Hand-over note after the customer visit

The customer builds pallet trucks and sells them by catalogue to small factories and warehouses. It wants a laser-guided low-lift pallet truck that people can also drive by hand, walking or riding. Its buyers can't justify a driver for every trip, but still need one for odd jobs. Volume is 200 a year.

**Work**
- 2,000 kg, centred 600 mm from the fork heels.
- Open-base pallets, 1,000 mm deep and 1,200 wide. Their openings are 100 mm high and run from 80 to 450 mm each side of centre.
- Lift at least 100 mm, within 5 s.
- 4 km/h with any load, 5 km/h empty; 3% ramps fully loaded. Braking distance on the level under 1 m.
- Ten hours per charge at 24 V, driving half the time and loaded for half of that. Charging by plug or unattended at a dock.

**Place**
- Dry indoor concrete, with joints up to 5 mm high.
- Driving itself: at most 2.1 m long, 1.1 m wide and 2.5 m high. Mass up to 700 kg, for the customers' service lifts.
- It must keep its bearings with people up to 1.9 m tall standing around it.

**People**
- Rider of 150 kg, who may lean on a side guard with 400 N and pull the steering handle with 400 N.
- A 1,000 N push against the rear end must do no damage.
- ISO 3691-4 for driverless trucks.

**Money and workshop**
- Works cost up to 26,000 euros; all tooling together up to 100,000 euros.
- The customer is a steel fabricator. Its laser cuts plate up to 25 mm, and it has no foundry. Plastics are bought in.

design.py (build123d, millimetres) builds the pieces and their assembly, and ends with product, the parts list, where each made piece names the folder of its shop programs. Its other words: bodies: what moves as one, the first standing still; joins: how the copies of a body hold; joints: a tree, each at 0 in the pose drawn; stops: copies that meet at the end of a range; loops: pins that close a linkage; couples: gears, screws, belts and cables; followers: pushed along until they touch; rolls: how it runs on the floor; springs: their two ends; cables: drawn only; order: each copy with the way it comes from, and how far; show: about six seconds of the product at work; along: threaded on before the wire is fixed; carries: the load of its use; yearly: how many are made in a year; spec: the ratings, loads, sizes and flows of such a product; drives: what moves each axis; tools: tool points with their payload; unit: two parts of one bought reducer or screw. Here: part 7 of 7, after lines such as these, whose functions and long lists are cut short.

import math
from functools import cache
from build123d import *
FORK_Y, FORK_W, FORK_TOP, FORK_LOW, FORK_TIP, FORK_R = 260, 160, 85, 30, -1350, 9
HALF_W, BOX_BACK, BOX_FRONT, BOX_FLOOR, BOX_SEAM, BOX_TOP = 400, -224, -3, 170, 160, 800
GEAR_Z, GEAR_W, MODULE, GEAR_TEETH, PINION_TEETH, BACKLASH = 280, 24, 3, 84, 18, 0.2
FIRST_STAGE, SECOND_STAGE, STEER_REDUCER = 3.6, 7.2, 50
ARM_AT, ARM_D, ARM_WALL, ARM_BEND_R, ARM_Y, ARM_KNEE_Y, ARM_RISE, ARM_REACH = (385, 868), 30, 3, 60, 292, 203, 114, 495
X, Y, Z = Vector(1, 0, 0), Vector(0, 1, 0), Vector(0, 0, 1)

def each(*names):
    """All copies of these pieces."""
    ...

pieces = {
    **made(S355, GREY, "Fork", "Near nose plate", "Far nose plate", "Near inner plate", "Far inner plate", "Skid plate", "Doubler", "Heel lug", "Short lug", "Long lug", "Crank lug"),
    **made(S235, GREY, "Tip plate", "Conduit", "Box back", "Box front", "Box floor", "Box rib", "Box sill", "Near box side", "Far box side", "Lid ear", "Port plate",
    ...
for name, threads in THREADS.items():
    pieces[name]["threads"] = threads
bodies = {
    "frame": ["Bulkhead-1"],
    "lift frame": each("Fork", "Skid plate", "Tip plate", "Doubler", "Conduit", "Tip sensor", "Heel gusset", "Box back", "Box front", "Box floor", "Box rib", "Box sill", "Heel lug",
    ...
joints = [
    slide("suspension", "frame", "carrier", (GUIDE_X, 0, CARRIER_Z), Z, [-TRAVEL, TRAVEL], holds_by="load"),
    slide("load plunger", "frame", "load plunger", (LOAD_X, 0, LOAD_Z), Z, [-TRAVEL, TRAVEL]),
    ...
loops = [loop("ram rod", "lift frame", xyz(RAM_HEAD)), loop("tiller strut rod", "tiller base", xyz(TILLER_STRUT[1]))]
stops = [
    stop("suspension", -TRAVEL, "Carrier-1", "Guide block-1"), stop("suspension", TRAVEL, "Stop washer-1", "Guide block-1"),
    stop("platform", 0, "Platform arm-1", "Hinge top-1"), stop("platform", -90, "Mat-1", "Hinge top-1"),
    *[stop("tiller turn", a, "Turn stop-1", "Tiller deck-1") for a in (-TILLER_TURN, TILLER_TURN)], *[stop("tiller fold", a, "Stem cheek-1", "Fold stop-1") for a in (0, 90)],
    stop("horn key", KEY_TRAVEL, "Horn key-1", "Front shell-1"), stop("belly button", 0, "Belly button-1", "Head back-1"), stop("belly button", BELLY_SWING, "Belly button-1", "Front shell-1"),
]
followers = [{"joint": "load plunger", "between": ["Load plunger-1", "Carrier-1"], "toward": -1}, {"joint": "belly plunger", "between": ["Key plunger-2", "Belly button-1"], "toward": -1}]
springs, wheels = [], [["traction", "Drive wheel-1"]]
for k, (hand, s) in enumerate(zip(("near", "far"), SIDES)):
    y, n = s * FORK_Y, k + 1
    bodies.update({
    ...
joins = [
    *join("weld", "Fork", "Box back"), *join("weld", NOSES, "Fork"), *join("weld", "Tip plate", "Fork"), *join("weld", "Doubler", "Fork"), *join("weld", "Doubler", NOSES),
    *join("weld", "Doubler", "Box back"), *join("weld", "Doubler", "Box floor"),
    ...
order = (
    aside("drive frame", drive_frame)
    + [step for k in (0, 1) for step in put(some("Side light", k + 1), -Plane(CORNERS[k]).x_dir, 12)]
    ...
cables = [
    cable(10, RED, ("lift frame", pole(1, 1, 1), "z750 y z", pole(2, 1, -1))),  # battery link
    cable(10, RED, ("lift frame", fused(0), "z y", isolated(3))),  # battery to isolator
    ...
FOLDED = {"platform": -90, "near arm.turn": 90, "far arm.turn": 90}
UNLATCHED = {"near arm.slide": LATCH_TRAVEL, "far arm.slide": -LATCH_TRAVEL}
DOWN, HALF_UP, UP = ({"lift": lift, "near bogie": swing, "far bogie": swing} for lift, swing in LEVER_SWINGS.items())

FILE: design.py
product = {
    "name": "Autonomous pallet truck, 2,000 kg",
    "yearly": 200,
    "pieces": pieces,
    "bodies": bodies,
    "joins": joins,
    "joints": joints,
    "stops": stops,
    "loops": loops,
    "followers": followers,
    "springs": springs,
    "couples": [
        {"follows": "pinion", "drive": "steering", "ratio": -GEAR_TEETH / PINION_TEETH, "between": ["Steering pinion-1", "Steering gear-1"]},
        {"follows": "steering rotor", "drive": "pinion", "ratio": STEER_REDUCER, "between": ["Steering rotor-1", "Steering shaft-1"], "unit": True},
        {"follows": "layshaft", "drive": "traction", "ratio": SECOND_STAGE, "between": ["Gearbox layshaft-1", "Gearbox output-1"], "unit": True},
        {"follows": "traction rotor", "drive": "layshaft", "ratio": -FIRST_STAGE, "between": ["Traction rotor-1", "Gearbox layshaft-1"], "unit": True},
    ],
    "rolls": {"along": [1, 0, 0], "wheels": wheels},
    "drives": [
        {"joint": "traction", "by": ["Traction stator-1", "Traction rotor-1"], "rated": 145, "peak": 400, "speed": 690, "brake": True},  # 6 N m at 2,400 rpm; 5 km/h empty, 4 laden
        {"joint": "steering", "by": ["Steering stator-1", "Steering rotor-1"], "rated": 230, "peak": 450, "speed": 60},  # 1.27 N m through 233:1
        {"joint": "lift", "by": ["Ram barrel-1", "Ram rod-1"], "rated": 25500, "peak": 28500, "speed": 30, "brake": True},  # 130 bar, relief at 145; the check valve holds the load
    ],
    "tools": [{"on": "Fork-1", "at": [BOX_BACK - 600, 0, FORK_TOP], "payload_kg": 2000}],
    "carries": [{"on": each("Fork"), "newtons": 19620}, {"on": ["Mat-1"], "newtons": 1500}],
    "cables": cables,
    "order": order,
    "show": [
        {"move": UNLATCHED, "seconds": 0.2},
        {"move": FOLDED, "seconds": 1},
        {"move": dict.fromkeys(UNLATCHED, 0), "seconds": 0.2},
        {"move": {"roll": -600}, "seconds": 1.2},
        {"move": HALF_UP, "seconds": 0.75, "steady": True},
        {"move": UP, "seconds": 0.75, "steady": True},
        {"move": {"roll": 0}, "seconds": 1.2},
        {"move": {"steering": 90}, "seconds": 0.7},
        {"move": {"steering": 45, **HALF_UP}, "seconds": 0.6, "steady": True},
        {"move": {"steering": 0, **DOWN}, "seconds": 0.6, "steady": True},
        {"move": UNLATCHED, "seconds": 0.2},
        {"move": {**dict.fromkeys(FOLDED, 0), "tiller fold": 50}, "seconds": 1},
        {"move": dict.fromkeys(UNLATCHED, 0), "seconds": 0.2},
    ],
    "spec": {"size": [2340, None, None], "grams": 600000, "volts": 24, "run_hours": 10,
             "loads": [*[{"on": "Near arm-1", "newtons": 400, "way": list(way), "at": [ARM_AT[0] + ARM_REACH - 50, -ARM_Y, ARM_AT[1] + ARM_RISE]} for way in (-Y, -Z)],  # the rider leans on it
                       {"joint": "tiller fold", "newtons": 400}, {"on": "Bumper bar-1", "newtons": 1000, "way": list(-X)}]},
}
